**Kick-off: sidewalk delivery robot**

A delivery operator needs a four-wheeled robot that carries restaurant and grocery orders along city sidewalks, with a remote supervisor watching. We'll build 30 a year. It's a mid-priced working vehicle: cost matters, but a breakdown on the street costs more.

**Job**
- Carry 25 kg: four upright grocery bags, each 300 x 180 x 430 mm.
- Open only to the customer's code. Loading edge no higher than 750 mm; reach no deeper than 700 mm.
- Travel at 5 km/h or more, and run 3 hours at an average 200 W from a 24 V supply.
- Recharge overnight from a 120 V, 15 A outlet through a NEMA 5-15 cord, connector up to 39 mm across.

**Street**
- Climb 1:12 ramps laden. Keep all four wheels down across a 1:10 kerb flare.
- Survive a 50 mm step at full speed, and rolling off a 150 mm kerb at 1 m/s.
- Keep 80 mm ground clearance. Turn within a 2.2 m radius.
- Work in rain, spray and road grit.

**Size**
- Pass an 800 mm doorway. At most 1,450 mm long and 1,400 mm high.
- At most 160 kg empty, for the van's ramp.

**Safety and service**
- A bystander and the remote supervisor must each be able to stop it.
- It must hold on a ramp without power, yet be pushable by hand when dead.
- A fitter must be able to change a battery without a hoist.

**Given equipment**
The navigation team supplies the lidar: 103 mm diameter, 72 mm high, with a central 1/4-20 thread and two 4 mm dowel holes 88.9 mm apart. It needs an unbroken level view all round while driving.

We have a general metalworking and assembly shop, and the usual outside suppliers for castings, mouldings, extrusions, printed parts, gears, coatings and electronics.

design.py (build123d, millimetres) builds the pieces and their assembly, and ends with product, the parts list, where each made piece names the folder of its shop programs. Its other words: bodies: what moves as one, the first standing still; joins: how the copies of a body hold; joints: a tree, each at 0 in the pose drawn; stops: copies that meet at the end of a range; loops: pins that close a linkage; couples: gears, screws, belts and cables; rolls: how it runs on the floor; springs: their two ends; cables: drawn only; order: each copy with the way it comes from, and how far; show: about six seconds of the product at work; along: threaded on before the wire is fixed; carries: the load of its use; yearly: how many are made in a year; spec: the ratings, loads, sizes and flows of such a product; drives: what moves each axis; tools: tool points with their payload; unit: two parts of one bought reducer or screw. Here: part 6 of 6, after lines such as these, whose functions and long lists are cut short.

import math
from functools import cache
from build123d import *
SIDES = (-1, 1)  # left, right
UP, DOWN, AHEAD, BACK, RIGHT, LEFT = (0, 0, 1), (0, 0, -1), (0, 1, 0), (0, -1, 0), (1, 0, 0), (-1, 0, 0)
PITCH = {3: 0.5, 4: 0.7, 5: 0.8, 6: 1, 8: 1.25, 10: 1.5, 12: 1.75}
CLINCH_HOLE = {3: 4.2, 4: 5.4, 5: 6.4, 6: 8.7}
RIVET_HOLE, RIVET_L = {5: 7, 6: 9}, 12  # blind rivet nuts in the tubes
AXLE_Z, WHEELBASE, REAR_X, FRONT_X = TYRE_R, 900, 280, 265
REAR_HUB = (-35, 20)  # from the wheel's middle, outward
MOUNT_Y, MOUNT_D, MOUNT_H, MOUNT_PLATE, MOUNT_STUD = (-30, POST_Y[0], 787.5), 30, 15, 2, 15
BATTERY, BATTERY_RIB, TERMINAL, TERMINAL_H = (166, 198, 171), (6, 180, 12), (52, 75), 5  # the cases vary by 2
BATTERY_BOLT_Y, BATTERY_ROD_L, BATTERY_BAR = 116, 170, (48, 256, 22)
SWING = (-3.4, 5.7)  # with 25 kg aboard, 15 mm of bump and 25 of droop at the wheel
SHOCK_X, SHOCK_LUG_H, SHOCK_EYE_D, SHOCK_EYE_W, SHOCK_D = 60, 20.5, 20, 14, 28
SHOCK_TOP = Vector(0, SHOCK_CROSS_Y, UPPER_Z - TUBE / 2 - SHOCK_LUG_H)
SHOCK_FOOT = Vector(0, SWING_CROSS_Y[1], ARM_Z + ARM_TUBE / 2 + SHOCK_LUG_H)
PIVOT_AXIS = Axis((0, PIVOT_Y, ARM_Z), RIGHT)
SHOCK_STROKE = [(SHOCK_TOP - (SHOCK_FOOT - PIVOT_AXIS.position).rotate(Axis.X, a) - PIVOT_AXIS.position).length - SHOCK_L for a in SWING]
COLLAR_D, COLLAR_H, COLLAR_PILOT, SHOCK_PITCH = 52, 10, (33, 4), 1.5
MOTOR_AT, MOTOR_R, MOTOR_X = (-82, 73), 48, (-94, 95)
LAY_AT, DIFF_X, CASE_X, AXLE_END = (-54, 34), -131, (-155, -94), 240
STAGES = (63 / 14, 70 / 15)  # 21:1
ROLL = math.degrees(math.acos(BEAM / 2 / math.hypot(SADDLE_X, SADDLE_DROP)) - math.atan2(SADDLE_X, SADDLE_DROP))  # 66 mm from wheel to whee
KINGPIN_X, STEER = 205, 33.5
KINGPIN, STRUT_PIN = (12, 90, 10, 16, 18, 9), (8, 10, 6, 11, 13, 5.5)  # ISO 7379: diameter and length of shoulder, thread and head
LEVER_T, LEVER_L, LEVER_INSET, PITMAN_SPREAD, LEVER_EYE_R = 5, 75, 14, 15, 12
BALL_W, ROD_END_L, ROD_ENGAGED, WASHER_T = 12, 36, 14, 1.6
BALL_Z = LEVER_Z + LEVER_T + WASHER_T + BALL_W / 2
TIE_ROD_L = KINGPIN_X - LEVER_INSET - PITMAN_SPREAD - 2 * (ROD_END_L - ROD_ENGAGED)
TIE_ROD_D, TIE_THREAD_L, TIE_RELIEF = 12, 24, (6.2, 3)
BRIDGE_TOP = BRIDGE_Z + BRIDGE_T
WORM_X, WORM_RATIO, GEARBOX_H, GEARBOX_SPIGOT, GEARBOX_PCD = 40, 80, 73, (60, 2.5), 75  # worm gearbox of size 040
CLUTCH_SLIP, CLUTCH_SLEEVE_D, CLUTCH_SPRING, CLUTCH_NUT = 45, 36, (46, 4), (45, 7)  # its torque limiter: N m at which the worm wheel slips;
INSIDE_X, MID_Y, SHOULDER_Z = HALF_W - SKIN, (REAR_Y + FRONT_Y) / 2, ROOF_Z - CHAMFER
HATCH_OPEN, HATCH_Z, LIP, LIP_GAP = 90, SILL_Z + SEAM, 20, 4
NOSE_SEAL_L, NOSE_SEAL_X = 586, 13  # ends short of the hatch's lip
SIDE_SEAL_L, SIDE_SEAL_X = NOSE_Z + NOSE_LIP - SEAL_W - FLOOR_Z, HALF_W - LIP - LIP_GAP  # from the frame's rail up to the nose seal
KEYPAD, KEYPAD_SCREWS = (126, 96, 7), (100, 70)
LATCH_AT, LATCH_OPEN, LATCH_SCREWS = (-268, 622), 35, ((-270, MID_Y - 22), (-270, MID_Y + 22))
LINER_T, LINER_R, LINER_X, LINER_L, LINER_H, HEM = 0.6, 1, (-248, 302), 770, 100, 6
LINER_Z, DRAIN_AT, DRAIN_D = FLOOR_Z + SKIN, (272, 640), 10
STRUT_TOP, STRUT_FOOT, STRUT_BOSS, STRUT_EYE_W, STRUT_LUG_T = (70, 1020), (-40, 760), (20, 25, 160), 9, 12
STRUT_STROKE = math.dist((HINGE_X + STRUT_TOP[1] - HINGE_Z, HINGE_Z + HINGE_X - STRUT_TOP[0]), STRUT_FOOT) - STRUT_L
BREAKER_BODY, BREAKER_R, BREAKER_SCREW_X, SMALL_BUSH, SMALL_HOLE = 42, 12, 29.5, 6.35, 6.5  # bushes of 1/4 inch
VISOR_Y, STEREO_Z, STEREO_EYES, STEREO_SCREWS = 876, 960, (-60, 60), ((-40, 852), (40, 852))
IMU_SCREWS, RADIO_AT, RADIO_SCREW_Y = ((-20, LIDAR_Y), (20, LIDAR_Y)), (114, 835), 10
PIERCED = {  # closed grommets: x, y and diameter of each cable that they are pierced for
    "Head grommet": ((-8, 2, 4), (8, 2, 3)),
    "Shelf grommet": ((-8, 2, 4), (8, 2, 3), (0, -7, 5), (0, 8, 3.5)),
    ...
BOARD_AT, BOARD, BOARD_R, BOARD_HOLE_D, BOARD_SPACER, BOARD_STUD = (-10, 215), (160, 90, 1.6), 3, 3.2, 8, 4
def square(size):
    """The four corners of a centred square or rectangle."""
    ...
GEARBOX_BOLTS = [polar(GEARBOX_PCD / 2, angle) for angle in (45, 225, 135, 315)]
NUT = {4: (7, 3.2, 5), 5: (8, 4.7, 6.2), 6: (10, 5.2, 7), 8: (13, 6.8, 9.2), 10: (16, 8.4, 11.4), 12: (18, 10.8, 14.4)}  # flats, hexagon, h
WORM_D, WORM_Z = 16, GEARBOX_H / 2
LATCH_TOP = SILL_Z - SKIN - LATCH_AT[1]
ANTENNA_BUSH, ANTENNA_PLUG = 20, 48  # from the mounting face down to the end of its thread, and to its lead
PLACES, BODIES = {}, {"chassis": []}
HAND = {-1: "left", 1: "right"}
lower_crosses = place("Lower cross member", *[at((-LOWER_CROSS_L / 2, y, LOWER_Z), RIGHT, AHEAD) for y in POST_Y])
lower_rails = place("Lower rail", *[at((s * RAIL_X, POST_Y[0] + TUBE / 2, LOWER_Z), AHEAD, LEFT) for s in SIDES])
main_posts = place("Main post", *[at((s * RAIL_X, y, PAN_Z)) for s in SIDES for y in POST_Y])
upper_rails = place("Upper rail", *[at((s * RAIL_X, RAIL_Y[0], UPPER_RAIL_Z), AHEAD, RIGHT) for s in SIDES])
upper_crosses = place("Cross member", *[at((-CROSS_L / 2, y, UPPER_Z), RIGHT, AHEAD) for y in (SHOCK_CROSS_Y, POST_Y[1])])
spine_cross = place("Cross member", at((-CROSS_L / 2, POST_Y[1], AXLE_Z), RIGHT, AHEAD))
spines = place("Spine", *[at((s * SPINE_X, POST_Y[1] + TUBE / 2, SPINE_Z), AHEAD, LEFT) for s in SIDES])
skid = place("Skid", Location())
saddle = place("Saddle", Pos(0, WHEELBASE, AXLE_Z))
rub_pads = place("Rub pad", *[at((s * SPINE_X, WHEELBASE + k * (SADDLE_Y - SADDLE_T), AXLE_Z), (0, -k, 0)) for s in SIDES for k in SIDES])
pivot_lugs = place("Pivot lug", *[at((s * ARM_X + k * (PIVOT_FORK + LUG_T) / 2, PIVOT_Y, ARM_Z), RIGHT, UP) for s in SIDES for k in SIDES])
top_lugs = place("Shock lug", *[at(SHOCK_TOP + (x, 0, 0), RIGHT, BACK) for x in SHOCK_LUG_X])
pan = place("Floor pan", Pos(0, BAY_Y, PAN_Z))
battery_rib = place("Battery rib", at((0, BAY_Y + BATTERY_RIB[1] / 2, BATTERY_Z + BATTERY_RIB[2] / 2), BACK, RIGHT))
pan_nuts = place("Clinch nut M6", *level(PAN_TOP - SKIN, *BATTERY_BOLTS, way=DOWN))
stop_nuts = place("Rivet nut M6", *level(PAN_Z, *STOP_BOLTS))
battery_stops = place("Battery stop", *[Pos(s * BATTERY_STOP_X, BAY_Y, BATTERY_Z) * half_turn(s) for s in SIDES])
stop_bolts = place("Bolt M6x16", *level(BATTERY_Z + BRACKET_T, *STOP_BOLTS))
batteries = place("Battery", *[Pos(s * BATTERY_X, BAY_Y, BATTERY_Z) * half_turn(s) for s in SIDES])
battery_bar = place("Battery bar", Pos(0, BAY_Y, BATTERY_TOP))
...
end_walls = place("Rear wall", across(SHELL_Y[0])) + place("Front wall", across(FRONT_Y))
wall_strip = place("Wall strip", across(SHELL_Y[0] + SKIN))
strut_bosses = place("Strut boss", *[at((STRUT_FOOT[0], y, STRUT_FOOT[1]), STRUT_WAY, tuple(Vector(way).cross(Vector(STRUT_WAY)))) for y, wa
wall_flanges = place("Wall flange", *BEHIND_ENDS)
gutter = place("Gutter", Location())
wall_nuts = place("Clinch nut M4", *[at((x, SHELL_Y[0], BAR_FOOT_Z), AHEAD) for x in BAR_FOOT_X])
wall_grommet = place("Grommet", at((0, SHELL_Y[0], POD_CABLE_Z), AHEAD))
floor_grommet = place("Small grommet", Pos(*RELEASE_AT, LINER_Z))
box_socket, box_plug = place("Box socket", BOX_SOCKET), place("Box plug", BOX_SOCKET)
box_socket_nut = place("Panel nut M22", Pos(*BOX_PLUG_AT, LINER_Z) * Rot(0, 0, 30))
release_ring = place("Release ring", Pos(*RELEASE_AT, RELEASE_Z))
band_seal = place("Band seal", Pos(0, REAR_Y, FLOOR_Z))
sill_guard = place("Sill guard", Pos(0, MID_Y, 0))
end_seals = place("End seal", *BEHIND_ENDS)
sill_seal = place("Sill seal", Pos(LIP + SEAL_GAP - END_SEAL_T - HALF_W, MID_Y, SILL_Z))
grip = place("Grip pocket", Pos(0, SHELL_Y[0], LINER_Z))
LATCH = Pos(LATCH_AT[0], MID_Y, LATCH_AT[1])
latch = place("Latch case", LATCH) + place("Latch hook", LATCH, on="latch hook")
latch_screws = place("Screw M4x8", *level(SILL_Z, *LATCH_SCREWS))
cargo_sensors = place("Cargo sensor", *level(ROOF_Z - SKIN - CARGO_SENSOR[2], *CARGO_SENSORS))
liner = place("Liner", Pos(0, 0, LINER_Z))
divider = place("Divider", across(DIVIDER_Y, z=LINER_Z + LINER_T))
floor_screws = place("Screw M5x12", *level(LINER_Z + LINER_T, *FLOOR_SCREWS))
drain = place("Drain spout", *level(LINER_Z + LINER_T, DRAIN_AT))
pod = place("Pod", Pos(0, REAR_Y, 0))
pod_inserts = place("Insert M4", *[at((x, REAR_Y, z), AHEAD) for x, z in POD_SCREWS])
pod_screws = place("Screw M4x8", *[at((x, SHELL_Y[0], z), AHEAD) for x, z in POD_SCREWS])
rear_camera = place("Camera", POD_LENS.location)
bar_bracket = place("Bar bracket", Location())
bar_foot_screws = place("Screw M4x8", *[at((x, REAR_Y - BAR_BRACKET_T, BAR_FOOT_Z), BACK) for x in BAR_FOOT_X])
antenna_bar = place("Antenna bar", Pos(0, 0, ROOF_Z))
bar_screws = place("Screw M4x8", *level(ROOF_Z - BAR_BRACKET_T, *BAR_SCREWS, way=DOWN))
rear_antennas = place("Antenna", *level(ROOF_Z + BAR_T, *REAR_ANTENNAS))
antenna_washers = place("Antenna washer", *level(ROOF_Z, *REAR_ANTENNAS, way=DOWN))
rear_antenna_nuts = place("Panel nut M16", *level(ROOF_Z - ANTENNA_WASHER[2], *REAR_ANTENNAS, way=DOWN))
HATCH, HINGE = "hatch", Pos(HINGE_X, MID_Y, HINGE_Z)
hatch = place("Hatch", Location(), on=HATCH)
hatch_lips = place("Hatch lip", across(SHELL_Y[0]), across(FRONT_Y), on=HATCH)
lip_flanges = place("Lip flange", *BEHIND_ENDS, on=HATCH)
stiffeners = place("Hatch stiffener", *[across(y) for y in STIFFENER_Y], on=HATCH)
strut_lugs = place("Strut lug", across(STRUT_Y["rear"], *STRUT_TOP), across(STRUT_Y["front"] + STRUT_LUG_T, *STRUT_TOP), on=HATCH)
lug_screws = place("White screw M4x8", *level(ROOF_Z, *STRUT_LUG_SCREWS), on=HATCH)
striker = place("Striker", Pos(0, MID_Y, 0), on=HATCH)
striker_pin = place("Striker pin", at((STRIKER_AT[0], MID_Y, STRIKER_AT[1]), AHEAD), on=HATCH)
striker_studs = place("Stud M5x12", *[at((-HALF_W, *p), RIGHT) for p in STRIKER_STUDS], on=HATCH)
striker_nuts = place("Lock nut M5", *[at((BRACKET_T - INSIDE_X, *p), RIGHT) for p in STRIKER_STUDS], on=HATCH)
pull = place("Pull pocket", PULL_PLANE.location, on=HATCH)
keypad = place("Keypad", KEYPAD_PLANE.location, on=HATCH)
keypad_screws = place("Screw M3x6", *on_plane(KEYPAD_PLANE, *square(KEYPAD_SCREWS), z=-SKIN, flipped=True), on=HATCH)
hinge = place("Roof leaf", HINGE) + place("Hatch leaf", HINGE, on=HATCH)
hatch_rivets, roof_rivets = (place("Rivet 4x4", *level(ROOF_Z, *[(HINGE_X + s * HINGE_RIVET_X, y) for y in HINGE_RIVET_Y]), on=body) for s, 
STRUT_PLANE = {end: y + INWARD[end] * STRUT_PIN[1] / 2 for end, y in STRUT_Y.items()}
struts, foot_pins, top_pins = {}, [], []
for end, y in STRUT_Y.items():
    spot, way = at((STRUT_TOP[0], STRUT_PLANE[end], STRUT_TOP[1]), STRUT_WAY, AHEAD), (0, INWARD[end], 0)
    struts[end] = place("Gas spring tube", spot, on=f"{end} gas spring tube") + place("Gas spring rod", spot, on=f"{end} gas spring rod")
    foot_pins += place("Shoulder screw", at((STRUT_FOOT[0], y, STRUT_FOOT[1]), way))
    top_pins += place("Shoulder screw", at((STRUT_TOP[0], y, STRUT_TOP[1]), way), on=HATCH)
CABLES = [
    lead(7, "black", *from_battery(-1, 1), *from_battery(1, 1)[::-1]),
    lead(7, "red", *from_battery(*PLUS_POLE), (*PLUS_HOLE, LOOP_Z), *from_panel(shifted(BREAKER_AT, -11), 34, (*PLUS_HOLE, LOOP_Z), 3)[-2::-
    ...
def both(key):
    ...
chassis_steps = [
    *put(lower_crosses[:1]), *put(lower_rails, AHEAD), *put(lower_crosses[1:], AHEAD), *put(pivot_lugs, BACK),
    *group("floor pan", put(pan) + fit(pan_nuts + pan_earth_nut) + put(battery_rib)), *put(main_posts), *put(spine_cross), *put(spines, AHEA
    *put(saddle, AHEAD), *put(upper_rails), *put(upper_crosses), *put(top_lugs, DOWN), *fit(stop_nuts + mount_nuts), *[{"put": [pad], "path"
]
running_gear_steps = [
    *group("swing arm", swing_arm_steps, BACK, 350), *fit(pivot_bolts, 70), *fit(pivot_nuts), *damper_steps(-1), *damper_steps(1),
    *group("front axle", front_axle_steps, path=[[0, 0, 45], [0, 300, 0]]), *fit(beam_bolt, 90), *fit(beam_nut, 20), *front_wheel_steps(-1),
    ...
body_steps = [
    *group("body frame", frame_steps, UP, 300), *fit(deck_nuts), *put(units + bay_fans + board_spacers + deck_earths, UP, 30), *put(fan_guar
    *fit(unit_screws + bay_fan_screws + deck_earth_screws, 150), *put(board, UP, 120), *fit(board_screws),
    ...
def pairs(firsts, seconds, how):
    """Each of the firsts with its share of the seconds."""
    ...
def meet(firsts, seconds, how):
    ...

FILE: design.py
WELDS = [  # MIG on steel, TIG on aluminium and stainless; the divider is spot welded, the deck beams are stitched to the deck, and the clamp sleeves are dressed flush
    *meet(lower_crosses, lower_rails, "weld"), *pairs(lower_crosses, main_posts[::2] + main_posts[1::2], "weld"), *pairs(upper_rails, main_posts, "weld"), *meet(upper_rails, upper_crosses, "weld"),
    *meet(spine_cross, main_posts[1::2], "weld"), *meet(spine_cross + lower_crosses[1:] + saddle, spines, "weld"), *meet(skid, spines + lower_crosses[1:], "weld"),
    *meet(lower_crosses[:1], pivot_lugs, "weld"), *meet(upper_crosses[:1], top_lugs, "weld"), *meet(pan, lower_rails + battery_rib, "weld"), *meet(front_beam, barrels + beam_eye + steering_stops + bridge, "weld"),
    *meet(swing_tubes, swing_crosses, "weld"), *pairs(swing_tubes, pivot_eyes, "weld"), *pairs(swing_tubes, fender_stubs, "weld"), *pairs(fender_stubs, rear_stays, "weld"),
    *meet(swing_crosses[1:2], foot_lugs, "weld"), *pairs(swing_tubes, clamp_sleeves, "weld"),
    *pairs(both("clevis"), both("stub"), "weld"), *pairs(both("clevis"), both("arm"), "weld"), *pairs(both("arm"), both("stay"), "weld"), *pairs(steering_shaft, pitman_arm, "weld"),
    *meet(deck, legs + seam_legs + uprights + hangers + skirt_brackets + deck_beams, "weld"), *pairs(deck_beams, [*legs[0::3], *legs[1::3], *uprights], "weld"),
    *pairs(frame_rails, seam_legs, "weld"), *pairs(uprights, seam_angles, "weld"), *pairs(frame_rails, seam_angles, "weld"), *pairs(frame_rails, legs, "weld"), *pairs(frame_rails, uprights, "weld"), *meet(frame_rails, frame_crosses, "weld"), *meet(uprights, top_cross, "weld"),
    *meet(band_tail, band_sides, "weld"), *pairs(cargo_floor, fixed_side, "weld"), *meet(cargo_floor, end_walls, "weld"), *meet(fixed_side, end_walls[1:], "weld"),
    *meet(fixed_side + end_walls[:1], wall_strip, "weld"), *pairs(end_walls, strut_bosses, "weld"), *pairs(striker, striker_pin, "weld"),
    *pairs(end_walls, wall_flanges, "weld"), *meet(gutter, end_walls, "weld"), *meet(hatch, hatch_lips + stiffeners, "weld"), *pairs(hatch_lips, lip_flanges, "weld"), *pairs(liner, divider, "weld"),
]
PRESSED = [  # clinch parts grip by their knurl, heat-set inserts are melted in, and grommets and spout snap in by a bead that isn't drawn
    *meet(pan, pan_nuts + pan_earth_nut, "press"), *meet(end_walls[:1], wall_nuts, "press"), *meet(hatch, striker_studs, "press"), *pairs(skirt_brackets, bracket_nuts, "press"),
    *meet(band_tail, band_nuts, "press"), *meet(service_panel, breaker_nuts, "press"), *meet(inlet_bracket, inlet_nuts, "press"), *pairs(liner, drain, "press"),
    *pairs(pivot_eyes + beam_eye, bushes + beam_bushes, "press"), *meet(saddle, rub_pads, "press"), *pairs(barrels, [outer for outer, _ in both("pin bearings")], "press"),
    *[[c["front wheel"][0], outer, "press"] for c in corners.values() for outer, _ in c["hub bearings"]],
    *meet(deck, deck_grommets, "press"), *meet(nose, shelf_grommets, "press"), *pairs(head_plate, head_grommet, "press"),
    *meet(arch, arch_inserts, "press"), *meet(encoder_cap, cap_inserts + limiters, "press"), *meet(pod, pod_inserts, "press"), *pairs(camera_mounts, mount_inserts, "press"),
    *meet(visor, visor_grommets, "press"), *pairs(end_walls[:1], wall_grommet, "press"), *pairs(cargo_floor, floor_grommet, "press"), *pairs(inlet, inlet_boot, "press"), *pairs(gearmotor[:1], crank_cap, "press"),
]
CRIMPED = [  # the rivet nuts are drawn without the bulge that setting gives them
    *pairs(frame_crosses + top_cross, cross_nuts, "crimp"), *pairs(frame_rails, rail_nuts, "crimp"), *pairs(uprights, upright_nuts, "crimp"), *pairs(hangers, hanger_nuts, "crimp"),
    *pairs(upper_rails, mount_nuts, "crimp"), *pairs(lower_rails, stop_nuts, "crimp"), *meet(swing_crosses[:1], fan_nuts, "crimp"),
]
GLUED = [
    *pairs(wall_flanges, end_seals, "glue"), *meet(cargo_floor, sill_seal + band_seal + sill_guard, "glue"), *pairs(nose, nose_seal, "glue"),
    *pairs(seam_angles, side_seals, "glue"), *pairs(seam_legs, seam_tapes, "glue"), *pairs(band_tail, panel_gasket, "glue"),
    *pairs(end_walls[:1], grip, "glue"), *pairs(hatch, pull, "glue"), *meet(fixed_side, cargo_sensors, "glue"),
    *pairs(pod + camera_mounts, rear_camera + corner_cameras, "glue"), *meet(arch, dowels, "glue"), *pairs(lidar[2:], lidar_cap, "glue"), *pairs(head_plate, satellite_antenna[:1], "glue"),
]


# ======== Joints


def hinge_joint(name, on, moves, origin, axis, **more):
    return {"name": name, "type": "hinge", "on": on, "moves": moves, "at": list(origin), "axis": list(axis), **more}


def side_joints(s):
    hand, top = HAND[s], SHOCK_TOP + (s * SHOCK_X, 0, 0)
    return [
        hinge_joint(f"{hand} rear wheel", ARM, f"{hand} rear wheel", (s * REAR_X, 0, AXLE_Z), LEFT),
        hinge_joint(f"{hand} kingpin", BEAM_BODY, f"{hand} knuckle", (s * KINGPIN_X, WHEELBASE, AXLE_Z), UP, range=[-41, 29.5] if s > 0 else [-29.5, 41]),
        hinge_joint(f"{hand} front wheel", f"{hand} knuckle", f"{hand} front wheel", (s * FRONT_X, WHEELBASE, AXLE_Z), LEFT),
        {"name": f"{hand} tie rod", "type": "ball", "on": SHAFT, "moves": f"{hand} tie rod", "at": [s * PITMAN_SPREAD, WHEELBASE - LEVER_L, BALL_Z], "axis": list(UP), "range": {"tilt": [-8, 8], "lean": [-8, 8], "turn": [-50, 50]}},
        hinge_joint(f"{hand} damper eye", "chassis", f"{hand} damper rod", top, RIGHT, range=[-3, 3]),
        {"name": f"{hand} damper", "type": "slide", "on": f"{hand} damper rod", "moves": f"{hand} damper body", "at": list(top), "axis": list((SHOCK_FOOT - SHOCK_TOP).normalized()), "range": SHOCK_STROKE},
    ]


def strut_joints(end):
    top = (STRUT_TOP[0], STRUT_PLANE[end], STRUT_TOP[1])
    return [
        hinge_joint(f"{end} gas spring eye", HATCH, f"{end} gas spring tube", top, AHEAD, range=[-95, 5]),
        {"name": f"{end} gas spring", "type": "slide", "on": f"{end} gas spring tube", "moves": f"{end} gas spring rod", "at": list(top), "axis": list(STRUT_WAY), "range": [0, STRUT_STROKE]},
    ]


# ======== What each piece is


def made(material, finish, *names, **more):
    return {name: {"folder": name.lower().replace(" ", "_"), "material": material, "finish": finish, **more} for name in names}


def bought(name, finish, material, grams, *threads):
    return {"bought": name, "finish": finish, "material": material, "grams": grams, **({"threads": list(threads)} if threads else {})}


def thread(male, d, start, way, length, pitch=None):
    return {"male": male, "d": d, "pitch": pitch or PITCH[d], "from": list(start), "to": list(Vector(start) + Vector(way) * length)}


def tapped(d, length, *starts, way=UP, pitch=None):
    return [thread(False, d, start, way, length, pitch) for start in starts]

def bush(d, length, pitch, start=0):
    """The thread of a fitting that a nut holds in a panel."""
    return thread(True, d, (0, 0, start), DOWN, length, pitch)


SCREWS = ((3, 6), (4, 6), (4, 8), (4, 10), (4, 30), (5, 10), (5, 12), (6, 10))
WHITE_SCREWS = ((4, 8), (4, 40), (5, 8), (5, 12))
BOLTS = ((6, 16), (8, 30), (8, 35), (8, 45), (10, 60), (10, 80))
STEEL, SHEET, TUBE_ALLOY, BAR_ALLOY, STAINLESS = "mild steel S235", "aluminium 5052-H32", "aluminium 6063-T6", "aluminium 6061-T6", "stainless steel 304"
LOADED_STEEL = "structural steel S355"
BLACK, WHITE, RED, BLUE, PLASTIC, FINE = "black paint", "white paint", "#e01f2d paint", "#1f86c8 paint", "black plastic", 0.635
TRANSAXLE = "scooter transaxle: gearbox 21:1 with differential, motor 24 V 500 W, brake with freewheel switch, and encoder"
DAMPER, GAS_SPRING = "oil damper 176 mm with threaded body, eye sleeves and bump stop", "gas spring 18/8, 100 N, stroke 150, damped on extension"
GEARMOTOR, MOUNT = f"motor 24 V 60 W, 3000 rpm, with planetary stage 5:1 and worm gearbox 040, 80:1, with free worm end 8 mm square and torque limiter {CLUTCH_SLIP} N m", "anti-vibration mount 30 x 15, 55 Shore A, studs M6"
LATCH_NAME, ANTENNA_PLUG_NAME, PUCK = "cinching rotary latch: motor 24 V 15 W, worm 300:1, door and hook switches, release cord", "coaxial plug with boot", "satellite antenna puck"
HINGE_NAME, LIDAR_NAME, ROD_END, WHEEL = "continuous hinge 800 x 56, punched", "lidar 16 beams 12 V 8 W", "rod end M8 female", "scooter wheel 330 x 100 with tyre"
UNIT_KINDS = {
    "Contactor": ("contactor 24 V 100 A", PLASTIC, 250),
    "Fuse box": ("fuse box 24 V 100 A with earth bus and shunt", PLASTIC, 400),
    "Branch fuse": ("fuse holder with 15 A fuse, 32 V", PLASTIC, 40),
    "Charger": ("battery charger 120 V to 24 V 8 A, IP65, with input fuse and drive interlock contact", "black paint", 1200),
    "Drive controller": ("brushed motor controller 24 V 90 A, with roll-away braking", "aluminium", 600),
    "Stop receiver": ("radio stop relay 24 V", "yellow plastic", 80),
    "Converter": ("DC converter 24 V in, 100 W", "aluminium", 150),
    "Steering controller": ("brushed motor controller 24 V 15 A", "aluminium", 120),
    "Router": ("gigabit router 12 V with injector", "dark grey paint", 300),
    "Modem": ("cellular modem 12 V", "dark grey paint", 250),
    "Computer": ("embedded GPU computer 19 V 60 W", "black paint", 1400),
}
PIECES = {
    **made(LOADED_STEEL, BLACK, "Upper rail", "Cross member", "Main post"),
    **made(STEEL, BLACK, "Lower cross member", "Lower rail", "Spine", "Front beam", "Beam eye", "Barrel", "Pivot lug", "Shock lug", "Steering stop",
           "Floor pan", "Battery rib", "Battery stop", "Battery bar", "Skid"),
    **made(LOADED_STEEL, BLACK, "Swing tube", "Swing cross member"),
    **made(STEEL, BLACK, "Fender stub", "Pivot eye", "Clamp sleeve", "Axle clamp", "Rear fender stay", "Front fender stay", "Fan bracket",
           "Clevis", "Steering arm", "Pitman arm", "Steering bridge", "Guard"),
    **made(LOADED_STEEL, BLACK, "Saddle", "Stub axle", "Steering shaft"),
    **made("free-cutting steel 11SMnPb30", "zinc steel", "Pivot sleeve", "Beam sleeve", "Barrel spacer", "Thrust washer", "Hub spacer"),
    **made("steel C45", "zinc steel", "Tie rod"),
    **made("acetal (POM)", PLASTIC, "Pivot bush", "Rub pad"),
    **made("spring steel", "#a8821c paint", "Spring"),
    **made(BAR_ALLOY, "aluminium", "Head post", "Strut lug"),
    **made(BAR_ALLOY, "aluminium", "Spring collar", threads=tapped(SHOCK_D, COLLAR_H + COLLAR_PILOT[1], (0, 0, -COLLAR_H), pitch=SHOCK_PITCH)),
    **made(BAR_ALLOY, WHITE, "Strut boss"),
    **made(TUBE_ALLOY, BLACK, "Deck beam", "Frame rail", "Frame cross member", "Frame leg", "Upright", "Skirt hanger"),
    **made(SHEET, BLACK, "Deck", "Seam angle", "Skirt bracket", "Visor", "Bar bracket"),
    **made(SHEET, WHITE, "Skirt", "Band tail", "Band side", "Service panel", "Switch panel", "Nose", "Fan plate", "Cargo floor", "Fixed side", "Rear wall", "Front wall", "Hatch", "Hatch lip", "Hatch stiffener",
           "Lip flange", "Wall flange", "Wall strip", "Gutter", "Antenna bar", "Head plate"),
    **made(SHEET, "aluminium", "Inlet bracket"),
    **made("foam", "black rubber", "Panel gasket"),  # closed-cell EPDM, self-adhesive
    **made(STAINLESS, "stainless steel", "Liner", "Divider", "Striker", "Striker pin"),
    **made("PA12", RED, "Rear fender", "Front fender"),
    **made("PA12", BLUE, "Lidar arch"),
    **made("PA12", "white plastic", "Lidar cap"),
    **made("PA12", BLACK, "Pod", "Grip pocket", "Pull pocket", "Camera mount", "Encoder cap"),
    **made("FR4", "green", "Controller board"),
    **{f"Screw M{d}x{length}": {"bought": f"ISO7380 M{d}x{length}", "finish": "stainless steel"} for d, length in SCREWS},
    **{f"White screw M{d}x{length}": {"bought": f"ISO7380 M{d}x{length}", "finish": WHITE} for d, length in WHITE_SCREWS},
    **{f"Bolt M{d}x{length}": {"bought": f"ISO4762 M{d}x{length}", "finish": "blackened steel"} for d, length in BOLTS},
    **{f"Lock nut M{d}": {"bought": f"ISO10511 M{d}", "finish": "zinc steel"} for d in NUT},
    **{f"Clinch nut M{d}": {"bought": f"CLINCH M{d}"} for d in CLINCH_HOLE},
    **{f"Washer M{d}": {"bought": f"ISO7089 M{d}"} for d in (8, 10, 12)},
    **{f"Pin bearing {half}": {"bought": "BEARING 6201"} for half in ("inner", "outer")},
    **{f"Hub bearing {half}": {"bought": "BEARING 6203"} for half in ("inner", "outer")},
    "Battery rod": {"bought": f"ROD M6x{BATTERY_ROD_L}", "finish": "zinc steel"},
    "Stud M5x12": {"bought": "STUD M5x12", "finish": WHITE},
    "Gland": {"bought": "GLAND M16", "finish": PLASTIC},
    "Thin nut M8": {"bought": "ISO4035 M8"},
    "Set screw M4x8": {"bought": "ISO4026 M4x8"},
    "Rivet 4x4": {"bought": "RIVET 4x4", "finish": WHITE, "material": SHEET},
    "Insert M4": {"bought": "INSERT M4x8"},
    "Dowel 4x12": {"bought": "ISO2338 4x12"},
    "Shoulder screw": bought("shoulder screw ISO 7379 8 x 10, M6", "stainless steel", STAINLESS, 11, bush(*STRUT_PIN[2:4], PITCH[6])),
    "Kingpin": bought("shoulder screw ISO 7379 12 x 90, M10, 12.9", "blackened steel", "alloy steel 42CrMo4", 105, bush(*KINGPIN[2:4], PITCH[10])),
    "Shaft washer": bought("heavy washer DIN 6340 M8", "blackened steel", "steel C45", 10),
    "Limiter": bought("compression limiter M6 x 5", "zinc steel", STEEL, 1),
    "Antenna washer": bought("washer 48 x 16.5 x 1.5", "stainless steel", STAINLESS, 19),
    "Lidar screw": bought("socket cap screw 1/4-20 x 5/8", "stainless steel", STAINLESS, 6, bush(6.35, 15.9, 1.27)),
    "Wheel key": bought("parallel key DIN 6885 6 x 6 x 40", "steel", "steel C45", 11),
    "Steering key": bought("parallel key DIN 6885 6 x 6 x 50", "steel", "steel C45", 14),
    "Fan spacer": bought("round spacer 8 x 4.3 x 7", PLASTIC, "PA6", 0.3),
    "Fan guard": bought("finger guard for an 80 mm fan", "chrome", STEEL, 14),
    "Fan filter": bought("louvred filter cover for an 80 mm fan, IP54", PLASTIC, "ABS", 25),
    "Battery lug": bought("ring terminal M6, 10 mm2, bent square", "nickel", "copper", 9),
    "Earth lug": bought("ring terminal M4, 2.5 mm2, bent square", "nickel", "copper", 2),
    "Terminal fuse": bought("battery terminal fuse 80 A in its holder", "red plastic", "PA6 V0", 30),
    "Drain spout": bought("drain tube 10 x 7 with flange", "black rubber", "rubber EPDM", 6),
    "Gland nut": bought("gland nut M16 x 1.5", "nickel", "brass C360", 2.8, *tapped(16, 3, (0, 0, 0), pitch=1.5)),
    "Panel nut M22": bought("panel nut M22 x 1", PLASTIC, "PA6", 2, *tapped(22, 4, (0, 0, 0), pitch=1)),
    "Panel nut M16": bought("panel nut M16 x 1", "nickel", "brass C360", 2.8, *tapped(16, 3, (0, 0, 0), pitch=1)),
    "Small panel nut": bought("panel nut 1/4-40", "nickel", "brass C360", 0.6, *tapped(SMALL_BUSH, 2, (0, 0, 0), pitch=FINE)),
    "Gauge ring": bought("ring nut M52 x 1.5", PLASTIC, "PA6", 5, *tapped(52, 6, (0, 0, 0), pitch=1.5)),
    "Board spacer": bought("hexagon spacer M3 x 8, male and female", "brass", "brass C360", 2, bush(3, BOARD_STUD, 0.5), *tapped(3, 6, (0, 0, BOARD_SPACER), way=DOWN)),
    "Grommet": bought("cable grommet 30", "black rubber", "rubber EPDM", 3),
    "Small grommet": bought("cable grommet 12", "black rubber", "rubber EPDM", 0.8),
    **{name: bought(f"closed grommet 30, pierced {' + '.join(f'{d:g}' for *_, d in cables)}", "black rubber", "rubber EPDM", 4) for name, cables in PIERCED.items()},
    "End seal": bought("hollow sponge profile 12 x 6.5, EPDM, 0.04 N/mm, self-adhesive", "black rubber", "foam", 12),
    "Sill seal": bought("hollow sponge profile 12 x 4.5, EPDM, 0.04 N/mm, self-adhesive, 836 long", "black rubber", "foam", 12),
    "Nose seal": bought(f"hollow sponge profile 12 x 4.5, EPDM, 0.04 N/mm, self-adhesive, {NOSE_SEAL_L} long", "black rubber", "foam", 9),
    "Side seal": bought(f"hollow sponge profile 12 x 4.5, EPDM, 0.04 N/mm, self-adhesive, {SIDE_SEAL_L} long", "black rubber", "foam", 6),
    "Seam tape": bought("sponge tape 20 x 3, EPDM, self-adhesive", "black rubber", "foam", 1),
    "Band seal": bought("sponge tape 10 x 4, EPDM, self-adhesive", "black rubber", "foam", 4),
    "Sill guard": bought("edge guard, self-adhesive, 60 long", "black rubber", "rubber EPDM", 1.5),
    **{f"Rivet nut M{d}": bought(f"blind rivet nut M{d}, flush head", "zinc steel", STEEL, grams, *tapped(d, RIVET_L, (0, 0, 0), way=DOWN)) for d, grams in ((5, 1.8), (6, 3.3))},
    "Rubber mount": bought(MOUNT, "black rubber", "rubber NR", 8),
    "Mount stud": bought(MOUNT, "zinc steel", STEEL, 14, bush(6, MOUNT_STUD, PITCH[6])),
    "Tyre": bought(WHEEL, "black rubber", "rubber NR", 2100),
    "Rear rim": bought(WHEEL, BLACK, "aluminium A356", 1100),
    "Front rim": bought(WHEEL, BLACK, "aluminium A356", 1100),
    "Gear case": bought(TRANSAXLE, "aluminium", "aluminium A380", 2100),
    "Drive stator": bought(TRANSAXLE, BLACK, STEEL, 3700),
    "Drive rotor": bought(TRANSAXLE, "copper", STEEL, 3200),
    "Lay gear": bought(TRANSAXLE, "steel", "case-hardening steel 16MnCr5", 520),
    "Differential": bought(TRANSAXLE, "steel", "case-hardening steel 16MnCr5", 1350),
    "Left half shaft": bought(TRANSAXLE, "steel", "steel C45", 470, thread(True, 12, (-REAR_X - REAR_HUB[1], 0, 0), LEFT, 20)),
    "Right half shaft": bought(TRANSAXLE, "steel", "steel C45", 1120, thread(True, 12, (REAR_X + REAR_HUB[1], 0, 0), RIGHT, 20)),
    "Axle bearing": bought(TRANSAXLE, "steel", "bearing steel 100Cr6", 36),
    "Wheel bearing": bought(TRANSAXLE, "steel", "bearing steel 100Cr6", 106),
    "Axle rubber": bought(TRANSAXLE, "black rubber", "rubber NR", 20),
    "Brake": bought(TRANSAXLE, "dark grey paint", STEEL, 1100),
    "Freewheel switch": bought(TRANSAXLE, PLASTIC, "PBT-GF30", 8),
    "Drive encoder": bought(TRANSAXLE, PLASTIC, "PA6", 40),
    "Damper body": bought(DAMPER, BLACK, STEEL, 320, thread(True, SHOCK_D, (0, 0, 16), UP, 34, SHOCK_PITCH)),
    "Damper rod": bought(DAMPER, "chrome", "steel C45", 170),
    "Damper sleeve": bought(DAMPER, "zinc steel", "steel C45", 7),
    "Bump rubber": bought(DAMPER, "black rubber", "rubber NR", 10),
    "Gas spring tube": bought(GAS_SPRING, BLACK, STEEL, 125),
    "Gas spring rod": bought(GAS_SPRING, "chrome", "steel C45", 90),
    "Rod end": bought(ROD_END, "zinc steel", STEEL, 35, *tapped(8, ROD_ENGAGED + 4, (ROD_END_L, 0, 0), way=LEFT)),
    "Rod end ball": bought(ROD_END, "chrome", "bearing steel 100Cr6", 10),
    "Steering gearmotor": bought(GEARMOTOR, "dark grey paint", "aluminium A380", 3000, *tapped(6, 14, *[(*spot, z) for spot in GEARBOX_BOLTS for z in (0, GEARBOX_H - 14)])),
    "Gearmotor output": bought(GEARMOTOR, "steel", "steel C45", 340),
    "Worm wheel": bought(GEARMOTOR, "bronze", "phosphor bronze", 400),
    "Clutch cone": bought(GEARMOTOR, "steel", "steel C45", 100),
    "Clutch spring": bought(GEARMOTOR, "blackened steel", "spring steel", 22),
    "Clutch nut": bought(GEARMOTOR, "steel", "steel C45", 45),
    "Steering worm": bought(GEARMOTOR, "steel", "case-hardening steel 16MnCr5", 127),
    "Crank cap": bought("push-on end cap 26 x 25", "black rubber", "rubber EPDM", 7),
    "Steering encoder": bought("touchless absolute angle sensor 12 bit 5 V, IP67", PLASTIC, "PA6", 35),
    "Magnet screw": bought("position marker screw M8 x 20 with magnet", "stainless steel", STAINLESS, 16, bush(8, 20, PITCH[8])),
    "Roof leaf": bought(HINGE_NAME, WHITE, SHEET, 170),
    "Hatch leaf": bought(HINGE_NAME, WHITE, SHEET, 140),
    "Latch case": bought(LATCH_NAME, "zinc steel", STEEL, 420, *tapped(4, 8, *[(x - LATCH_AT[0], y - MID_Y, LATCH_TOP) for x, y in LATCH_SCREWS], way=DOWN)),
    "Latch hook": bought(LATCH_NAME, "stainless steel", STAINLESS, 30),
    "Release ring": bought("pull ring 25 mm", "stainless steel", STAINLESS, 4),
    "Box socket": bought("keyed hybrid socket M22, 24 poles and 2 coaxial, 3 A", PLASTIC, "PA6-GF30", 25, bush(22, 14, 1), bush(20, 10, 1, 13)),
    "Box plug": bought("keyed hybrid plug, angled, 24 poles and 2 coaxial, 3 A", PLASTIC, "PA6-GF30", 45, *tapped(20, 10, (0, 0, 3), pitch=1)),
    "Keypad": bought("keypad with display 5 V", "dark grey plastic", "PC", 160, *tapped(3, 5, *[(x, y, 0) for x, y in square(KEYPAD_SCREWS)])),
    "Cargo sensor": bought("time-of-flight sensor 5 V", PLASTIC, "ABS", 10),
    "Stop button": bought("emergency stop button 22 mm, 24 V 6 A", "#f0452f plastic", "PA6", 50, bush(22, 14, 1)),
    "Data socket": bought("network socket 22 mm with cap", PLASTIC, "PA6", 25, bush(22, 14, 1)),
    "Breaker": bought("circuit breaker and main switch 24 V 70 A", PLASTIC, "PBT-GF30", 130),
    "Battery gauge": bought("battery gauge 52 mm, 24 V", "dark grey plastic", "ABS", 70, bush(52, 20, 1.5)),
    "Start button": bought("lit push button 16 mm, 24 V", "#2a7fe0 plastic", "PC", 15, bush(16, 14, 1)),
    "Toggle switch": bought("toggle switch 24 V 5 A", "nickel", "brass C360", 6, bush(SMALL_BUSH, 7, FINE, 5)),
    "Reset button": bought("push button 24 V 1 A", "nickel", "brass C360", 5, bush(SMALL_BUSH, 7, FINE, 5)),
    "Status lamp": bought("panel lamp 24 V", "#30d070 plastic", "PC", 3, bush(SMALL_BUSH, 10, FINE)),
    "Whip antenna": bought("whip antenna with bulkhead socket", PLASTIC, "ABS", 15, bush(SMALL_BUSH, 10, FINE)),
    "Mains inlet": bought("flanged inlet 125 V 15 A", "white plastic", "PA6 V0", 70),
    "Inlet boot": bought("sealing boot with cord grip for a flanged inlet", "black rubber", "rubber EPDM", 25),
    "Ultrasonic sensor": bought("ultrasonic sensor 5 V, M16", PLASTIC, "ABS", 15, bush(16, 14, 1)),
    "Antenna": bought("cellular antenna 76 mm", "white plastic", "ASA", 100, bush(16, ANTENNA_BUSH, 1)),
    "Antenna plug": bought(ANTENNA_PLUG_NAME, "nickel", "brass C360", 21, *tapped(16, 8, (0, 0, -ANTENNA_BUSH), pitch=1)),
    "Plug boot": bought(ANTENNA_PLUG_NAME, "black rubber", "rubber EPDM", 1),
    "Short antenna": bought("antenna 56 mm", "white plastic", "ASA", 80, bush(16, ANTENNA_BUSH, 1)),
    "Motor fan": bought("fan 120 mm 24 V 4 W", PLASTIC, "PBT-GF30", 160),
    "Bay fan": bought("fan 80 mm 24 V 2 W", PLASTIC, "PBT-GF30", 80),
    "Camera": bought("bullet camera 20 mm, 5 V", "dark grey paint", BAR_ALLOY, 35),
    "Stereo camera": bought("stereo camera 5 V", "dark grey paint", BAR_ALLOY, 170, *tapped(4, 8, *[(x, 0, 0) for x, _ in STEREO_SCREWS])),
    "Lidar base": bought(LIDAR_NAME, "aluminium", BAR_ALLOY, 330, *tapped(6.35, 8, (0, 0, 0), pitch=1.27)),
    "Lidar window": bought(LIDAR_NAME, "#17628c plastic", "PC", 340),
    "Lidar top": bought(LIDAR_NAME, "aluminium", BAR_ALLOY, 160),
    "Satellite antenna": bought(PUCK, "dark grey plastic", "ASA", 36),
    "Satellite plug": bought(PUCK, "brass", "brass C360", 4),
    "Inertial unit": bought("satellite and inertial unit 5 V", BLACK, BAR_ALLOY, 160, *tapped(4, 8, *[(x, 0, 0) for x, _ in IMU_SCREWS])),
    "Radio": bought("wireless network radio 5 V", "white plastic", "ASA", 70, *tapped(4, 8, *[(0, s * RADIO_SCREW_Y, 0) for s in SIDES])),
    "Battery": bought("sealed lead-acid battery 12 V 50 Ah", "dark grey plastic", "ABS", 15000, *tapped(6, 10, *[(TERMINAL[0], s * TERMINAL[1], BATTERY[2] + TERMINAL_H) for s in SIDES], way=DOWN)),
    **{name: bought(kind, finish, BAR_ALLOY if "plastic" not in finish else "ABS V0", grams) for name, (kind, finish, grams) in UNIT_KINDS.items()},
}
PIECES["Tie rod"]["threads"] = [thread(True, 8, (0, 0, 0), UP, TIE_THREAD_L), thread(True, 8, (0, 0, TIE_ROD_L), DOWN, TIE_THREAD_L)]

product = {
    "name": "Sidewalk delivery robot",
    "yearly": 30,
    "pieces": PIECES,

    "bodies": BODIES,  # the body floats on six rubber mounts, and is counted with the chassis
    "joins": WELDS + PRESSED + CRIMPED + GLUED,
    "joints": [
        hinge_joint("swing arm", "chassis", ARM, PIVOT_AXIS.position, RIGHT, range=list(SWING)),
        hinge_joint("front beam", "chassis", BEAM_BODY, (0, WHEELBASE, AXLE_Z), AHEAD, range=[-ROLL, ROLL], holds_by="load"),  # the ground sets it
        hinge_joint("steering", BEAM_BODY, SHAFT, (0, WHEELBASE, AXLE_Z), UP, range=[-STEER, STEER]),
        hinge_joint("steering worm", BEAM_BODY, "steering worm", (WORM_X, WHEELBASE, BRIDGE_TOP + WORM_Z), AHEAD),
        *side_joints(-1),
        *side_joints(1),
        hinge_joint("rear drive", ARM, "differential", (DIFF_X, 0, AXLE_Z), LEFT),
        hinge_joint("lay gear", ARM, "lay gear", (DIFF_X, LAY_AT[0], AXLE_Z + LAY_AT[1]), LEFT),
        hinge_joint("drive rotor", ARM, "drive rotor", (0, MOTOR_AT[0], AXLE_Z + MOTOR_AT[1]), LEFT),
        hinge_joint("latch", "chassis", "latch hook", LATCH.position, AHEAD, range=[0, LATCH_OPEN]),
        hinge_joint("hatch", "chassis", HATCH, HINGE.position, AHEAD, range=[0, HATCH_OPEN], after={"latch": LATCH_OPEN}, holds_by=struts["rear"]),
        *strut_joints("rear"),
        *strut_joints("front"),
    ],
    "loops": [
        *[{"between": [f"{HAND[s]} tie rod", f"{HAND[s]} knuckle"], "type": "ball", "at": [s * (KINGPIN_X - LEVER_INSET), WHEELBASE - LEVER_L, BALL_Z], "axis": list(UP)} for s in SIDES],
        *[{"between": [f"{HAND[s]} damper body", ARM], "at": list(SHOCK_FOOT + (s * SHOCK_X, 0, 0)), "axis": list(RIGHT)} for s in SIDES],
        *[{"between": [f"{end} gas spring rod", "chassis"], "at": [STRUT_FOOT[0], y, STRUT_FOOT[1]], "axis": list(AHEAD)} for end, y in STRUT_PLANE.items()],
    ],
    "couples": [
        {"follows": "steering worm", "drive": "steering", "ratio": WORM_RATIO, "between": worm + worm_wheel, "unit": True},
        *[{"follows": f"{hand} rear wheel", "drive": "rear drive", "ratio": 1, "between": [f"{hand.title()} half shaft-1", "Differential-1"], "unit": True} for hand in HAND.values()],
        {"follows": "lay gear", "drive": "rear drive", "ratio": -STAGES[1], "between": ["Lay gear-1", "Differential-1"], "unit": True},
        {"follows": "drive rotor", "drive": "lay gear", "ratio": -STAGES[0], "between": ["Drive rotor-1", "Lay gear-1"], "unit": True},
    ],
    "stops": [
        {"joint": "hatch", "at": 0, "between": hatch + sill_seal},
        {"joint": "hatch", "at": HATCH_OPEN, "between": struts["rear"]},
        {"joint": "swing arm", "at": SWING[0], "between": corners[1]["damper"][:1] + corners[1]["bump rubber"]},
        {"joint": "swing arm", "at": SWING[1], "between": corners[1]["damper"]},
        *[{"joint": "front beam", "at": s * ROLL, "between": front_beam + saddle} for s in SIDES],
    ],
    "springs": [{"copy": c["spring"][0], "from": [f"{HAND[s]} damper body", c["spring ends"][0]], "to": [f"{HAND[s]} damper rod", c["spring ends"][1]]} for s, c in corners.items()],
    "drives": [  # the differential shares the 47 N m between the rear wheels
        {"joint": "rear drive", "by": ["Drive stator-1", "Drive rotor-1"], "rated": 47, "peak": 100, "speed": 576, "brake": True},
        {"joint": "steering", "by": gearmotor, "rated": 30, "peak": CLUTCH_SLIP, "speed": 45},
        {"joint": "latch", "by": latch, "rated": 5, "peak": 8, "speed": 60},
    ],
    "rolls": {"along": list(AHEAD), "wheels": [[f"{HAND[s]} {wheel}", c[wheel][1]] for s, c in corners.items() for wheel in ("rear wheel", "front wheel")], "driven_by": "left rear wheel"},
    "tools": [{"on": liner[0], "at": [sum(LINER_X) / 2, MID_Y, LINER_Z + LINER_H], "payload_kg": 25}],
    "carries": [{"on": liner, "newtons": 245}],
    "cables": CABLES,
    "order": chassis_steps + running_gear_steps + body_steps,
    "show": [
        {"move": {"rear drive": 220, "steering": 30}, "seconds": 1.2},
        {"move": {"rear drive": 440, "steering": -30}, "seconds": 1.4},
        {"move": {"rear drive": 540, "steering": 0}, "seconds": 0.8},
        {"move": {"latch": LATCH_OPEN}, "seconds": 0.6},
        {"move": {"hatch": HATCH_OPEN}, "seconds": 1.2},
        {"move": {"hatch": 0}, "seconds": 1},
        {"move": {"latch": 0}, "seconds": 0.6},
    ],
    "spec": {"size": [656, 1264, 1251], "grams": 125000, "volts": 24, "watts": 200, "run_hours": 3},
}
